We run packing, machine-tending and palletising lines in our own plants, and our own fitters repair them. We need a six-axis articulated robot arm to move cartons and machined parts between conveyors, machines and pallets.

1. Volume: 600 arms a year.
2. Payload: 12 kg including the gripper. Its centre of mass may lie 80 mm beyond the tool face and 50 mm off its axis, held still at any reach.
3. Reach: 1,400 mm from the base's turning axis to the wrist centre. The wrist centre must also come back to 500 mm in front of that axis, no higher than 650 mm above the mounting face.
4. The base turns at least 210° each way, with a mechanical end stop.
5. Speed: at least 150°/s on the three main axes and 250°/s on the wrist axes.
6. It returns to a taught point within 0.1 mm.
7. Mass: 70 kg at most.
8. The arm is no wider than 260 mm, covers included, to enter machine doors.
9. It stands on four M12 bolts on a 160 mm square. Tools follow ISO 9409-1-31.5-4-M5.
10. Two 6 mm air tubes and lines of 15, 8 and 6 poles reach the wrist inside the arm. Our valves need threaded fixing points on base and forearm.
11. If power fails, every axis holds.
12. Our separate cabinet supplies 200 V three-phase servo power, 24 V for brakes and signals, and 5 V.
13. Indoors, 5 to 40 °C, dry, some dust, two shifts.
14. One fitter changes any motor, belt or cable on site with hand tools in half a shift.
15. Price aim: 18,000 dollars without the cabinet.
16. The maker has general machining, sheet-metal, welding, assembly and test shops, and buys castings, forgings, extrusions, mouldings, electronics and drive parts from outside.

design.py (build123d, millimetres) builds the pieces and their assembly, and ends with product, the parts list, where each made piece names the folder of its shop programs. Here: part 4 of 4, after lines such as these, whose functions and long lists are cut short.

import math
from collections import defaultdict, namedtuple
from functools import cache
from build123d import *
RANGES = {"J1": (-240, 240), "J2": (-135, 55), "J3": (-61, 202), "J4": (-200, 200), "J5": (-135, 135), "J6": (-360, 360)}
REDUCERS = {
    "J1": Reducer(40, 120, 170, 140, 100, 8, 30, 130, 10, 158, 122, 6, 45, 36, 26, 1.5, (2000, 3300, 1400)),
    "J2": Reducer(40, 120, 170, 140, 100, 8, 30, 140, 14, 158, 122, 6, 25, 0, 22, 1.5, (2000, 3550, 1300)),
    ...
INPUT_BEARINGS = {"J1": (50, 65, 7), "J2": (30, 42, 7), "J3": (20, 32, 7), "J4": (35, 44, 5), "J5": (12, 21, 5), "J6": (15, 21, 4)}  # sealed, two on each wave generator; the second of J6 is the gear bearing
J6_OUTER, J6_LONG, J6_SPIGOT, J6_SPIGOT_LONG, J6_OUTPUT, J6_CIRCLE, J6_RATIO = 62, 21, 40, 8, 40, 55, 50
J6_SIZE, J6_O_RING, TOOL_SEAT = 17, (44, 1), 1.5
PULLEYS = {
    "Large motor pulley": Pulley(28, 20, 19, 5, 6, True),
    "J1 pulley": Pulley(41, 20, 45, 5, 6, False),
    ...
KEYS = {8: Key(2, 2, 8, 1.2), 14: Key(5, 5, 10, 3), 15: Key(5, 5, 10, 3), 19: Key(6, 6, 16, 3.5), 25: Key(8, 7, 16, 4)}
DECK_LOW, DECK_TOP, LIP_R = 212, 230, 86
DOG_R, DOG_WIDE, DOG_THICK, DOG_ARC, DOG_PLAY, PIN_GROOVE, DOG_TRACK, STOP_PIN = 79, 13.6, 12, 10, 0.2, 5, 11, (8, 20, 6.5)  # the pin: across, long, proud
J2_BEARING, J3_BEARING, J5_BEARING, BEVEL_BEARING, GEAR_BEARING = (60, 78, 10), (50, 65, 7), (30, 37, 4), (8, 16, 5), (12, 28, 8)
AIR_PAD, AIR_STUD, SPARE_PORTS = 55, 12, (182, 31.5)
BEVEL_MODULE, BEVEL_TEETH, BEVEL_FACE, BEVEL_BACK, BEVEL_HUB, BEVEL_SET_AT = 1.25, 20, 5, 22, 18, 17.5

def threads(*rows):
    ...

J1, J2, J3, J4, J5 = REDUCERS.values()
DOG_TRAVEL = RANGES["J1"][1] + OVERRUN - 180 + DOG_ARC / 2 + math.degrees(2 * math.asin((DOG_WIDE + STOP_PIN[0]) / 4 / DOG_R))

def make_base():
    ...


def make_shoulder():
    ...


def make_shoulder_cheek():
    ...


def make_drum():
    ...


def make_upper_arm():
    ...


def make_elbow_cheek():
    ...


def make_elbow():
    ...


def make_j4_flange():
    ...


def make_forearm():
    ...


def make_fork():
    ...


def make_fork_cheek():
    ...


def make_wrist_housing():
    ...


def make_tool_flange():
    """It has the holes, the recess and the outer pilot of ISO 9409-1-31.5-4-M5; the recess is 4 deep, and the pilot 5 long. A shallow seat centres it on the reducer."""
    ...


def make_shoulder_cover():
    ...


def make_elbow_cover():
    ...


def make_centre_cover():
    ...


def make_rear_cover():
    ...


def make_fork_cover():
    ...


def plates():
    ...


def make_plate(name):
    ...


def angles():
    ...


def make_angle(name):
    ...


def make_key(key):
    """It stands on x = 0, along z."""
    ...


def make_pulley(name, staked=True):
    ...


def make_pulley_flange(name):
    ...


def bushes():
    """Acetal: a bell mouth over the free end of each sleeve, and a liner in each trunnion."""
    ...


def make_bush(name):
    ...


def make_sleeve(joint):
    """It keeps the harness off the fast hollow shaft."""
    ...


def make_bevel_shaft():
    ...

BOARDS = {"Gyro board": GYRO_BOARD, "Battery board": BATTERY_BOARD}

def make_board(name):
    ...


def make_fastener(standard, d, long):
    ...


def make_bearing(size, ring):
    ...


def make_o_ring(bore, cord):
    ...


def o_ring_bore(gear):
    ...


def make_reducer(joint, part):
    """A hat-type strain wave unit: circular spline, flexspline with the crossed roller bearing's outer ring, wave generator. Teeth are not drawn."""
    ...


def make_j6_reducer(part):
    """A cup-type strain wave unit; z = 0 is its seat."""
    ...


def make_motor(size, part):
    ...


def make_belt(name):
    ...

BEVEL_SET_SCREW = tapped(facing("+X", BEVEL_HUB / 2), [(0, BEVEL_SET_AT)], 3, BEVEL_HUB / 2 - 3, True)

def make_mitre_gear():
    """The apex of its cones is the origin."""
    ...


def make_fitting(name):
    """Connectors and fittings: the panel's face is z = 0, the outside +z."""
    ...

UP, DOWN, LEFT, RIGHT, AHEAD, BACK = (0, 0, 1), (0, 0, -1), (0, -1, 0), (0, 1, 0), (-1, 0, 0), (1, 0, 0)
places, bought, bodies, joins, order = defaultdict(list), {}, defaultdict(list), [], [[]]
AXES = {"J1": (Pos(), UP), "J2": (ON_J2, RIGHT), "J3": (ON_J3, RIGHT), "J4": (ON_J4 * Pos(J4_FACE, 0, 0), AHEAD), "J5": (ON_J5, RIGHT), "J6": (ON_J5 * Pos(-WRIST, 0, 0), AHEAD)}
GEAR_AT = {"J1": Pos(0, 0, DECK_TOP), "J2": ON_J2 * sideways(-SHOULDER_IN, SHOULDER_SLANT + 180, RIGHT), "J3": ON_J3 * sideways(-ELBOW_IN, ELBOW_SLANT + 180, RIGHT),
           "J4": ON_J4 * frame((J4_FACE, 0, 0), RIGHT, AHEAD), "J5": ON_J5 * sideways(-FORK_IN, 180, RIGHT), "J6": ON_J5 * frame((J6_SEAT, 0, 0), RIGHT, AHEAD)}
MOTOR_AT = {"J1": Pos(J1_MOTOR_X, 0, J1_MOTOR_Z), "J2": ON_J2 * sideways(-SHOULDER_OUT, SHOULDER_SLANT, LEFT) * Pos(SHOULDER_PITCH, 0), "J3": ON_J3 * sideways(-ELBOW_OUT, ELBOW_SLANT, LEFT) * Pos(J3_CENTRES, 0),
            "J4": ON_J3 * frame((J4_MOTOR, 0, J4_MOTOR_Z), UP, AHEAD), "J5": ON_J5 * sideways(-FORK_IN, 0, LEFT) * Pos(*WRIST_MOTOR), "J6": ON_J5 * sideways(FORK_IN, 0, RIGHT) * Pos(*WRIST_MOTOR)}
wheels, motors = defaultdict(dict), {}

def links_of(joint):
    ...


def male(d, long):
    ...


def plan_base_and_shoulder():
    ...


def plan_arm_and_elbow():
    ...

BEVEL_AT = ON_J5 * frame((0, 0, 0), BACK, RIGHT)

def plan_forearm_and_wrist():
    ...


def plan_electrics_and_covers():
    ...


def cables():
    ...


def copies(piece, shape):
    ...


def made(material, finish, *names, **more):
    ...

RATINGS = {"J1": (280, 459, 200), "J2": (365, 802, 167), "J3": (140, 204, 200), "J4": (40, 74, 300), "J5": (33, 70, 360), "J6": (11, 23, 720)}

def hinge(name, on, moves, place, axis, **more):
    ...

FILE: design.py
def joints():
    for joint, (place, axis) in AXES.items():
        fixed, turning = links_of(joint)
        yield hinge(joint, fixed, turning, place, axis, range=list(RANGES[joint]))
        yield hinge(f"{joint} input", fixed, f"{joint} input", GEAR_AT[joint], axis)
        yield hinge(f"{joint} rotor", "forearm" if joint == "J6" else fixed, f"{joint} rotor", MOTOR_AT[joint], RIGHT if joint == "J6" else axis)
    yield hinge("J1 dog", "base", "dog", Pos(0, 0, DECK_TOP - DOG_TRACK), UP, range=[-round(DOG_TRAVEL, 1), round(DOG_TRAVEL, 1)])
    yield hinge("bevel shaft", "wrist", "bevel shaft", BEVEL_AT * Pos(0, 0, BEVEL_BACK), RIGHT)


def couples():
    for joint in AXES:
        yield {"follows": f"{joint} input", "drive": joint, "ratio": -(REDUCERS[joint].ratio if joint in REDUCERS else J6_RATIO), "between": [f"{joint} wave generator-1", f"{joint} flexspline-1"], "unit": True}
        if joint == "J6":
            yield {"follows": "bevel shaft", "drive": "J6 input", "ratio": -1, "between": ["Mitre gear-1", "Mitre gear-2"]}
        yield {"follows": f"{joint} rotor", "drive": "bevel shaft" if joint == "J6" else f"{joint} input", "between": [wheels[joint]["driver"], wheels[joint]["driven"]], "belt": wheels[joint]["belt"]}


if __name__ == "__main__":
    plan_base_and_shoulder()
    plan_arm_and_elbow()
    plan_forearm_and_wrist()
    plan_electrics_and_covers()
    assembly = Compound(children=[
        *copies("Base", make_base()),  # Base
        *copies("Shoulder", make_shoulder()),  # Shoulder
        *copies("J1 circular spline", make_reducer("J1", "circular spline")),  # J1 circular spline
        *copies("J1 flexspline", make_reducer("J1", "flexspline")),  # J1 flexspline
        *copies("J1 wave generator", make_reducer("J1", "wave generator")),  # J1 wave generator
        *copies("J1 input bearing inner ring", make_bearing(INPUT_BEARINGS["J1"], "inner")),  # J1 input bearing inner ring
        *copies("J1 input bearing outer ring", make_bearing(INPUT_BEARINGS["J1"], "outer")),  # J1 input bearing outer ring
        *copies("J1 sleeve", make_sleeve("J1")),  # J1 sleeve
        *copies("J1 sleeve mouth", make_bush("J1 sleeve mouth")),  # J1 sleeve mouth
        *copies("J1 dog", make_plate("J1 dog")),  # J1 dog
        *copies("J1 O-ring", make_o_ring(o_ring_bore(J1), J1.cord)),  # J1 O-ring
        *copies("J1 pulley", make_pulley("J1 pulley")),  # J1 pulley
        *copies("J1 motor stator", make_motor("J1", "stator")),  # J1 motor stator
        *copies("J1 motor rotor", make_motor("J1", "rotor")),  # J1 motor rotor
        *copies("J1 motor brake", make_motor("J1", "brake")),  # J1 motor brake
        *copies("J1 motor encoder", make_motor("J1", "encoder")),  # J1 motor encoder
        *copies("Large motor plate", make_plate("Large motor plate")),  # Large motor plate
        *copies("Large motor pulley", make_pulley("Large motor pulley")),  # Large motor pulley
        *copies("Large motor pulley flange", make_pulley_flange("Large motor pulley")),  # Large motor pulley flange
        *copies("J1 belt", make_belt("J1")),  # J1 belt
        *copies("Drum", make_drum()),  # Drum
        *copies("J2 circular spline", make_reducer("J2", "circular spline")),  # J2 circular spline
        *copies("J2 flexspline", make_reducer("J2", "flexspline")),  # J2 flexspline
        *copies("J2 wave generator", make_reducer("J2", "wave generator")),  # J2 wave generator
        *copies("J2 input bearing inner ring", make_bearing(INPUT_BEARINGS["J2"], "inner")),  # J2 input bearing inner ring
        *copies("J2 input bearing outer ring", make_bearing(INPUT_BEARINGS["J2"], "outer")),  # J2 input bearing outer ring
        *copies("J2 O-ring", make_o_ring(o_ring_bore(J2), J2.cord)),  # J2 O-ring
        *copies("J2 bearing inner ring", make_bearing(J2_BEARING, "inner")),  # J2 bearing inner ring
        *copies("J2 bearing outer ring", make_bearing(J2_BEARING, "outer")),  # J2 bearing outer ring
        *copies("Shoulder cheek", make_shoulder_cheek()),  # Shoulder cheek
        *copies("J2 pulley", make_pulley("J2 pulley")),  # J2 pulley
        *copies("J2 motor stator", make_motor("J2", "stator")),  # J2 motor stator
        *copies("J2 motor rotor", make_motor("J2", "rotor")),  # J2 motor rotor
        *copies("J2 motor brake", make_motor("J2", "brake")),  # J2 motor brake
        *copies("J2 motor encoder", make_motor("J2", "encoder")),  # J2 motor encoder
        *copies("J2 belt", make_belt("J2")),  # J2 belt
        *copies("J2 stop", make_plate("J2 stop")),  # J2 stop
        *copies("J2 buffer", make_plate("J2 buffer")),  # J2 buffer
        *copies("J2 gap ring", make_plate("J2 gap ring")),  # J2 gap ring
        *copies("J2 liner", make_bush("J2 liner")),  # J2 liner
        *copies("Upper arm", make_upper_arm()),  # Upper arm
        *copies("Elbow", make_elbow()),  # Elbow
        *copies("J4 flange", make_j4_flange()),  # J4 flange
        *copies("J4 circular spline", make_reducer("J4", "circular spline")),  # J4 circular spline
        *copies("J4 flexspline", make_reducer("J4", "flexspline")),  # J4 flexspline
        *copies("J4 wave generator", make_reducer("J4", "wave generator")),  # J4 wave generator
        *copies("J4 input bearing inner ring", make_bearing(INPUT_BEARINGS["J4"], "inner")),  # J4 input bearing inner ring
        *copies("J4 input bearing outer ring", make_bearing(INPUT_BEARINGS["J4"], "outer")),  # J4 input bearing outer ring
        *copies("J4 sleeve", make_sleeve("J4")),  # J4 sleeve
        *copies("J4 sleeve mouth", make_bush("J4 sleeve mouth")),  # J4 sleeve mouth
        *copies("J4 O-ring", make_o_ring(o_ring_bore(J4), J4.cord)),  # J4 O-ring
        *copies("J4 pulley", make_pulley("J4 pulley")),  # J4 pulley
        *copies("Wrist motor stator", make_motor("Wrist", "stator")),  # Wrist motor stator
        *copies("Wrist motor rotor", make_motor("Wrist", "rotor")),  # Wrist motor rotor
        *copies("Wrist motor brake", make_motor("Wrist", "brake")),  # Wrist motor brake
        *copies("Wrist motor encoder", make_motor("Wrist", "encoder")),  # Wrist motor encoder
        *copies("J4 motor plate", make_plate("J4 motor plate")),  # J4 motor plate
        *copies("Small pulley", make_pulley("Small pulley")),  # Small pulley
        *copies("Small pulley flange", make_pulley_flange("Small pulley")),  # Small pulley flange
        *copies("J4 belt", make_belt("J4")),  # J4 belt
        *copies("Tie bracket", make_angle("Tie bracket")),  # Tie bracket
        *copies("Elbow tie bracket", make_angle("Elbow tie bracket")),  # Elbow tie bracket
        *copies("Lamp holder", make_fitting("Lamp holder")),  # Lamp holder
        *copies("Lamp lens", make_fitting("Lamp lens")),  # Lamp lens
        *copies("Lamp nut", make_fitting("Lamp nut")),  # Lamp nut
        *copies("J3 circular spline", make_reducer("J3", "circular spline")),  # J3 circular spline
        *copies("J3 flexspline", make_reducer("J3", "flexspline")),  # J3 flexspline
        *copies("J3 wave generator", make_reducer("J3", "wave generator")),  # J3 wave generator
        *copies("J3 input bearing inner ring", make_bearing(INPUT_BEARINGS["J3"], "inner")),  # J3 input bearing inner ring
        *copies("J3 input bearing outer ring", make_bearing(INPUT_BEARINGS["J3"], "outer")),  # J3 input bearing outer ring
        *copies("J3 O-ring", make_o_ring(o_ring_bore(J3), J3.cord)),  # J3 O-ring
        *copies("J3 stop", make_plate("J3 stop")),  # J3 stop
        *copies("J3 buffer", make_plate("J3 buffer")),  # J3 buffer
        *copies("J3 liner", make_bush("J3 liner")),  # J3 liner
        *copies("J3 bearing inner ring", make_bearing(J3_BEARING, "inner")),  # J3 bearing inner ring
        *copies("J3 bearing outer ring", make_bearing(J3_BEARING, "outer")),  # J3 bearing outer ring
        *copies("Elbow cheek", make_elbow_cheek()),  # Elbow cheek
        *copies("J3 pulley", make_pulley("J3 pulley")),  # J3 pulley
        *copies("J3 motor stator", make_motor("J3", "stator")),  # J3 motor stator
        *copies("J3 motor rotor", make_motor("J3", "rotor")),  # J3 motor rotor
        *copies("J3 motor brake", make_motor("J3", "brake")),  # J3 motor brake
        *copies("J3 motor encoder", make_motor("J3", "encoder")),  # J3 motor encoder
        *copies("J3 motor plate", make_plate("J3 motor plate")),  # J3 motor plate
        *copies("J3 motor pulley", make_pulley("J3 motor pulley")),  # J3 motor pulley
        *copies("J3 motor pulley flange", make_pulley_flange("J3 motor pulley")),  # J3 motor pulley flange
        *copies("J3 belt", make_belt("J3")),  # J3 belt
        *copies("Forearm", make_forearm()),  # Forearm
        *copies("Fork", make_fork()),  # Fork
        *copies("Fork tie plate", make_angle("Fork tie plate")),  # Fork tie plate
        *copies("Wrist housing", make_wrist_housing()),  # Wrist housing
        *copies("Bevel bearing inner ring", make_bearing(BEVEL_BEARING, "inner")),  # Bevel bearing inner ring
        *copies("Bevel bearing outer ring", make_bearing(BEVEL_BEARING, "outer")),  # Bevel bearing outer ring
        *copies("Bevel shaft", make_bevel_shaft()),  # Bevel shaft
        *copies("Mitre gear", make_mitre_gear()),  # Mitre gear
        *copies("Gear bearing inner ring", make_bearing(GEAR_BEARING, "inner")),  # Gear bearing inner ring
        *copies("Gear bearing outer ring", make_bearing(GEAR_BEARING, "outer")),  # Gear bearing outer ring
        *copies("J6 circular spline", make_j6_reducer("circular spline")),  # J6 circular spline
        *copies("J6 flexspline", make_j6_reducer("flexspline")),  # J6 flexspline
        *copies("J6 wave generator", make_j6_reducer("wave generator")),  # J6 wave generator
        *copies("J6 input bearing inner ring", make_bearing(INPUT_BEARINGS["J6"], "inner")),  # J6 input bearing inner ring
        *copies("J6 input bearing outer ring", make_bearing(INPUT_BEARINGS["J6"], "outer")),  # J6 input bearing outer ring
        *copies("J6 O-ring", make_o_ring(*J6_O_RING)),  # J6 O-ring
        *copies("Tool flange", make_tool_flange()),  # Tool flange
        *copies("Ear plate", make_plate("Ear plate")),  # Ear plate
        *copies("J5 circular spline", make_reducer("J5", "circular spline")),  # J5 circular spline
        *copies("J5 flexspline", make_reducer("J5", "flexspline")),  # J5 flexspline
        *copies("J5 wave generator", make_reducer("J5", "wave generator")),  # J5 wave generator
        *copies("J5 input bearing inner ring", make_bearing(INPUT_BEARINGS["J5"], "inner")),  # J5 input bearing inner ring
        *copies("J5 input bearing outer ring", make_bearing(INPUT_BEARINGS["J5"], "outer")),  # J5 input bearing outer ring
        *copies("J5 O-ring", make_o_ring(o_ring_bore(J5), J5.cord)),  # J5 O-ring
        *copies("J5 bearing inner ring", make_bearing(J5_BEARING, "inner")),  # J5 bearing inner ring
        *copies("J5 bearing outer ring", make_bearing(J5_BEARING, "outer")),  # J5 bearing outer ring
        *copies("Fork cheek", make_fork_cheek()),  # Fork cheek
        *copies("Wrist motor plate", make_plate("Wrist motor plate")),  # Wrist motor plate
        *copies("Wrist belt", make_belt("Wrist")),  # Wrist belt
        *copies("Spacer", make_fitting("Spacer")),  # Spacer
        *copies("Battery board", make_board("Battery board")),  # Battery board
        *copies("Gyro board", make_board("Gyro board")),  # Gyro board
        *copies("Tie plate", make_plate("Tie plate")),  # Tie plate
        *copies("Cable tie", make_fitting("Cable tie")),  # Cable tie
        *copies("Earth lug", make_fitting("Earth lug")),  # Earth lug
        *copies("Connector plate", make_plate("Connector plate")),  # Connector plate
        *copies("Main connector", make_fitting("Main connector")),  # Main connector
        *copies("Signal connector", make_fitting("Signal connector")),  # Signal connector
        *copies("Power line plug", make_fitting("Power line plug")),  # Power line plug
        *copies("User line plug", make_fitting("User line plug")),  # User line plug
        *copies("Jack post", make_fitting("Jack post")),  # Jack post
        *copies("D-sub", make_fitting("D-sub")),  # D-sub
        *copies("Rear socket", make_fitting("Rear socket")),  # Rear socket
        *copies("Air union", make_fitting("Air union")),  # Air union
        *copies("Base lid", make_plate("Base lid")),  # Base lid
        *copies("Floor plate", make_plate("Floor plate")),  # Floor plate
        *copies("Forearm hatch", make_plate("Forearm hatch")),  # Forearm hatch
        *copies("Fork hatch", make_plate("Fork hatch")),  # Fork hatch
        *copies("User plate", make_plate("User plate")),  # User plate
        *copies("Air elbow", make_fitting("Air elbow")),  # Air elbow
        *copies("Shoulder cover", make_shoulder_cover()),  # Shoulder cover
        *copies("Elbow cover", make_elbow_cover()),  # Elbow cover
        *copies("Centre cover", make_centre_cover()),  # Centre cover
        *copies("Rear cover", make_rear_cover()),  # Rear cover
        *copies("Fork cover", make_fork_cover()),  # Fork cover
        *copies("Fork socket", make_fitting("Fork socket")),  # Fork socket
        *copies("Key 2x2x8", make_key(KEYS[8])),  # Key 2x2x8
        *copies("Key 5x5x10", make_key(KEYS[14])),  # Key 5x5x10
        *copies("Key 6x6x16", make_key(KEYS[19])),  # Key 6x6x16
        *copies("Key 8x7x16", make_key(KEYS[25])),  # Key 8x7x16
        *copies("Countersunk screw M3x8", make_fastener("ISO10642", 3, 8)),  # Countersunk screw M3x8
        *copies("Countersunk screw M5x16", make_fastener("ISO10642", 5, 16)),  # Countersunk screw M5x16
        *copies("Dowel 4x12", make_fastener("ISO2338", 4, 12)),  # Dowel 4x12
        *copies("Dowel 5x14", make_fastener("ISO2338", 5, 14)),  # Dowel 5x14
        *copies("Dowel 5x16", make_fastener("ISO2338", 5, 16)),  # Dowel 5x16
        *copies("Dowel 6x14", make_fastener("ISO2338", 6, 14)),  # Dowel 6x14
        *copies("Dowel 6x16", make_fastener("ISO2338", 6, 16)),  # Dowel 6x16
        *copies("Dowel 8x20", make_fastener("ISO2338", 8, 20)),  # Dowel 8x20
        *copies("Set screw M3x4", make_fastener("ISO4026", 3, 4)),  # Set screw M3x4
        *copies("Set screw M3x5", make_fastener("ISO4026", 3, 5)),  # Set screw M3x5
        *copies("Set screw M3x6", make_fastener("ISO4026", 3, 6)),  # Set screw M3x6
        *copies("Set screw M4x4", make_fastener("ISO4026", 4, 4)),  # Set screw M4x4
        *copies("Set screw M5x5", make_fastener("ISO4026", 5, 5)),  # Set screw M5x5
        *copies("Set screw M5x6", make_fastener("ISO4026", 5, 6)),  # Set screw M5x6
        *copies("Set screw M5x12", make_fastener("ISO4026", 5, 12)),  # Set screw M5x12
        *copies("Screw M3x6", make_fastener("ISO4762", 3, 6)),  # Screw M3x6

        *copies("Screw M3x8", make_fastener("ISO4762", 3, 8)),  # Screw M3x8
        *copies("Screw M3x10", make_fastener("ISO4762", 3, 10)),  # Screw M3x10
        *copies("Screw M3x12", make_fastener("ISO4762", 3, 12)),  # Screw M3x12
        *copies("Screw M3x16", make_fastener("ISO4762", 3, 16)),  # Screw M3x16
        *copies("Screw M3x20", make_fastener("ISO4762", 3, 20)),  # Screw M3x20
        *copies("Screw M3x25", make_fastener("ISO4762", 3, 25)),  # Screw M3x25
        *copies("Screw M4x8", make_fastener("ISO4762", 4, 8)),  # Screw M4x8
        *copies("Screw M4x10", make_fastener("ISO4762", 4, 10)),  # Screw M4x10
        *copies("Screw M4x16", make_fastener("ISO4762", 4, 16)),  # Screw M4x16
        *copies("Screw M4x20", make_fastener("ISO4762", 4, 20)),  # Screw M4x20
        *copies("Screw M4x30", make_fastener("ISO4762", 4, 30)),  # Screw M4x30
        *copies("Screw M5x12", make_fastener("ISO4762", 5, 12)),  # Screw M5x12
        *copies("Screw M5x16", make_fastener("ISO4762", 5, 16)),  # Screw M5x16
        *copies("Screw M5x20", make_fastener("ISO4762", 5, 20)),  # Screw M5x20
        *copies("Screw M6x16", make_fastener("ISO4762", 6, 16)),  # Screw M6x16
        *copies("Screw M6x20", make_fastener("ISO4762", 6, 20)),  # Screw M6x20
        *copies("Screw M6x30", make_fastener("ISO4762", 6, 30)),  # Screw M6x30
        *copies("Screw M8x25", make_fastener("ISO4762", 8, 25)),  # Screw M8x25
        *copies("Button screw M3x6", make_fastener("ISO7380", 3, 6)),  # Button screw M3x6
        *copies("Button screw M3x8", make_fastener("ISO7380", 3, 8)),  # Button screw M3x8
        *copies("Button screw M4x6", make_fastener("ISO7380", 4, 6)),  # Button screw M4x6
        *copies("Button screw M4x8", make_fastener("ISO7380", 4, 8)),  # Button screw M4x8
        *copies("Tapping screw 2.2x6.5", make_fastener("TAPPING", 2.2, 6.5)),  # Tapping screw 2.2x6.5
    ])

    product = {
        "name": "Six-axis robot arm, 12 kg, 1400 mm",
        "yearly": 600,
        "pieces": {
            **made("aluminium A356", "white paint", "Base", "Shoulder", "Drum", "Upper arm", "Elbow", "Forearm", "Fork"),
            **made("aluminium 6061-T6", "white paint", "Shoulder cheek", "Elbow cheek", "Fork cheek", "J4 flange", "Wrist housing"),
            **made("ABS", "white plastic", "Shoulder cover", "Centre cover", "Elbow cover", "Rear cover", "Fork cover"),
            **made("mild steel S235", "zinc steel", *plates(), *angles()),
            **made("mild steel S235", "white paint", "Base lid", "User plate", "Forearm hatch", "Fork hatch"),
            **made("mild steel S235", "blackened steel", "Ear plate"),
            **made("structural steel S355", "blackened steel", "J1 dog", "J2 stop", "J3 stop"),
            **made("rubber NBR", "black rubber", "J2 buffer", "J3 buffer", "J2 gap ring"),
            **made("acetal (POM)", "white plastic", *bushes()),
            **made("aluminium 6061-T6", "aluminium", *(name for name, pulley in PULLEYS.items() if not pulley.flanged), "Large motor pulley flange", "J3 motor pulley flange", "Small pulley flange", "J1 sleeve", "J4 sleeve"),
            **made("aluminium 6061-T6", "aluminium", *(name for name, pulley in PULLEYS.items() if pulley.flanged), set=True),
            **made("steel C45", "blackened steel", "Tool flange", "Bevel shaft"),
            **made("FR4", "green", *BOARDS),
            **bought,
            "Dowel 8x20": {"bought": "hardened dowel pin ISO 8734 A, 8 m6 x 20, 58 HRC", "finish": "steel", "material": "bearing steel 100Cr6"},  # J1's stop pin
            "Mitre gear": {"bought": "mitre gear, module 1.25, 20 teeth, bore 8, case-hardened", "finish": "steel", "material": "case-hardening steel 16MnCr5", "threads": threads(BEVEL_SET_SCREW)},
            "Main connector": {"bought": "keyed flange connector, shell 30, 37 poles, 250 V 13 A, earth first", "finish": "black plastic", "grams": 70},
            "Signal connector": {"bought": "keyed flange connector, shell 23, 24 poles, 50 V 3 A", "finish": "black plastic", "grams": 40},
            "Power line plug": {"bought": "latching line plug and socket, coded, 6 poles, 250 V 10 A", "finish": "black plastic", "grams": 9},
            "User line plug": {"bought": "latching line plug and socket, coded, 15 poles, 30 V 1 A", "finish": "black plastic", "grams": 4},
            "Jack post": {"bought": "D-sub jack post, M3 stud, 4-40 UNC inside", "finish": "nickel", "material": "brass C360", "threads": male(3, 4)},
            "D-sub": {"bought": "high-density D-sub socket, 15 poles, shell E", "finish": "steel", "grams": 8},
            "Rear socket": {"bought": "panel socket M12, 8 poles", "finish": "nickel", "grams": 15, "threads": male(12, 12)},  # of each pair of sockets, the force sensor's has 6 poles
            "Fork socket": {"bought": "flange socket, 8 poles", "finish": "black plastic", "grams": 5},
            "Air union": {"bought": "push-in bulkhead union for 6 mm tube, M10x1, with stem", "finish": "dark grey plastic", "grams": 14, "threads": male(10, 12)},
            "Air elbow": {"bought": "push-in bulkhead elbow for 6 mm tube, M6, barbed inside", "finish": "dark grey plastic", "grams": 9, "threads": male(6, AIR_STUD)},
            "Lamp holder": {"bought": "panel lamp M12 with LED, 24 V 0.5 W", "finish": "black plastic", "grams": 6, "threads": male(12, 18)},
            "Lamp lens": {"bought": "panel lamp M12 with LED, 24 V 0.5 W", "finish": "#e01810 plastic", "grams": 2},
            "Lamp nut": {"bought": "ISO4035 M12x1", "finish": "zinc steel"},
            "Earth lug": {"bought": "ring terminal M4, 1.5 mm2, with toothed lock washer", "finish": "tin", "material": "copper"},
            "Cable tie": {"bought": "cable tie 4.8 wide", "finish": "white plastic", "material": "PA6"},
            "Spacer": {"bought": "spacer 6 x 3.2 x 4", "finish": "brass", "material": "brass C360"},
        },
        "bodies": bodies,
        # Screws are class 12.9 (button and countersunk heads 10.9); all but the covers' get thread locker. They are torqued for the aluminium, to about half of what the class bears:
        #   M3 1.2, M4 2.8, M5 5.5, M6 9.5, M8 23 N m. A right cheek's screws are torqued after its joint has been turned through, so that it settles on its bearing.
        #   On the ABS covers: M3 0.2, M4 0.4 N m. The tool flange's M3, steel in steel: 2 N m, the countersunk ones 1.4.
        "joins": joins,
        # Hard stops meet a degree beyond the ranges of J1 (by its dog), J2 and J3. The wrist has the controller's limits.
        "joints": list(joints()),
        "followers": [{"joint": "J1 dog", "between": ["J1 dog-1", "Dowel 8x20-1"], "pushed": True}],
        "stops": [{"joint": "J1 dog", "at": side * round(DOG_TRAVEL, 1), "between": ["J1 dog-1", "Base-1"]} for side in (-1, 1)],
        # J6's belt runs about the J5 axis, so its rotor turns with J5 as well; the couple gives J6's share only
        "couples": list(couples()),
        "drives": [{"joint": joint, "by": motors[joint][:2], "rated": rated, "peak": peak, "speed": speed, "brake": True, **({"with": "J5"} if joint == "J6" else {})} for joint, (rated, peak, speed) in RATINGS.items()],
        "tools": [{"on": "Tool flange-1", "at": list(AXES["J6"][0].position), "payload_kg": 12}],
        # Drives, contactors, fuses and the two-channel stop circuit are in the controller; a stop takes the motors' power and lets the brakes fall.
        # Motor rail: 200 V three-phase from six drives, through the main connector. At peak torque: J1 7 A, J2 10 A, J3 4 A, J4 to J6 3.5 A each.
        # Brake rail: 24 V, 0.5 A for J1 and J2 and 0.3 A for the rest, one output each, in the same orange cable as its motor.
        #   An orange cable has three phases and an earth, of 1 mm2 in the 6 mm and 0.5 mm2 in the 5 mm size, and two brake cores of 0.2 mm2, in thin ETFE.
        # Signal rail: 5 V 1 A, through the signal connector to the battery board. From there a black cable of its own runs to each encoder and each gyro board,
        #   with 5 V and its own RS-485 pair, which is terminated at both ends. A 3.6 V cell on the battery board backs all six encoders.
        # Lamp: 24 V 20 mA from the motor-power relay, through the signal connector and the battery board (red and black).
        # Earth (green, 1.5 mm2): from the main connector to the base, shoulder, upper arm, elbow and fork, which is screwed to the forearm on bare faces.
        # The drives guard the motors against overload, and the castings carry their heat away.
        # User lines (grey) and two 6 mm air tubes (blue) run from the connector plate to the fork.
        # The harness is made up on a board, and comes out whole: it unplugs at the battery board, the motors, and the line plugs in the base and the fork, and every plug passes the sleeves.
        # Five ties hold it, pulled tight with each joint in the middle of its range. Between the two at J3 lie 385 mm: 340 degrees of twist a metre.
        "cables": cables(),
        "order": order[0],  # the harness is threaded in before the boards and the ties, and has no step of its own
        "show": [
            {"move": {"J1": 50, "J2": -48, "J3": -8, "J5": -34}, "seconds": 1.3},
            {"move": {"J2": -62, "J3": -4, "J5": -24, "J6": 90}, "seconds": 0.6},
            {"move": {"J2": -10, "J3": 20, "J5": -60}, "seconds": 0.9},
            {"move": {"J1": -70, "J2": -35, "J3": 10, "J4": 90, "J5": 80, "J6": -180}, "seconds": 1.7},
            {"move": {"J1": 0, "J2": 0, "J3": 0, "J4": 0, "J5": 0, "J6": 0}, "seconds": 1.5},
        ],
        "stands": False,
        "mounted": ["Base-1"],
        "spec": {"grams": 63000, "loads": [{"on": "Tool flange-1", "newtons": 120}], "mates": [["Base-1", "holes 160"], ["Tool flange-1", "PCD 31.5"]]},
    }
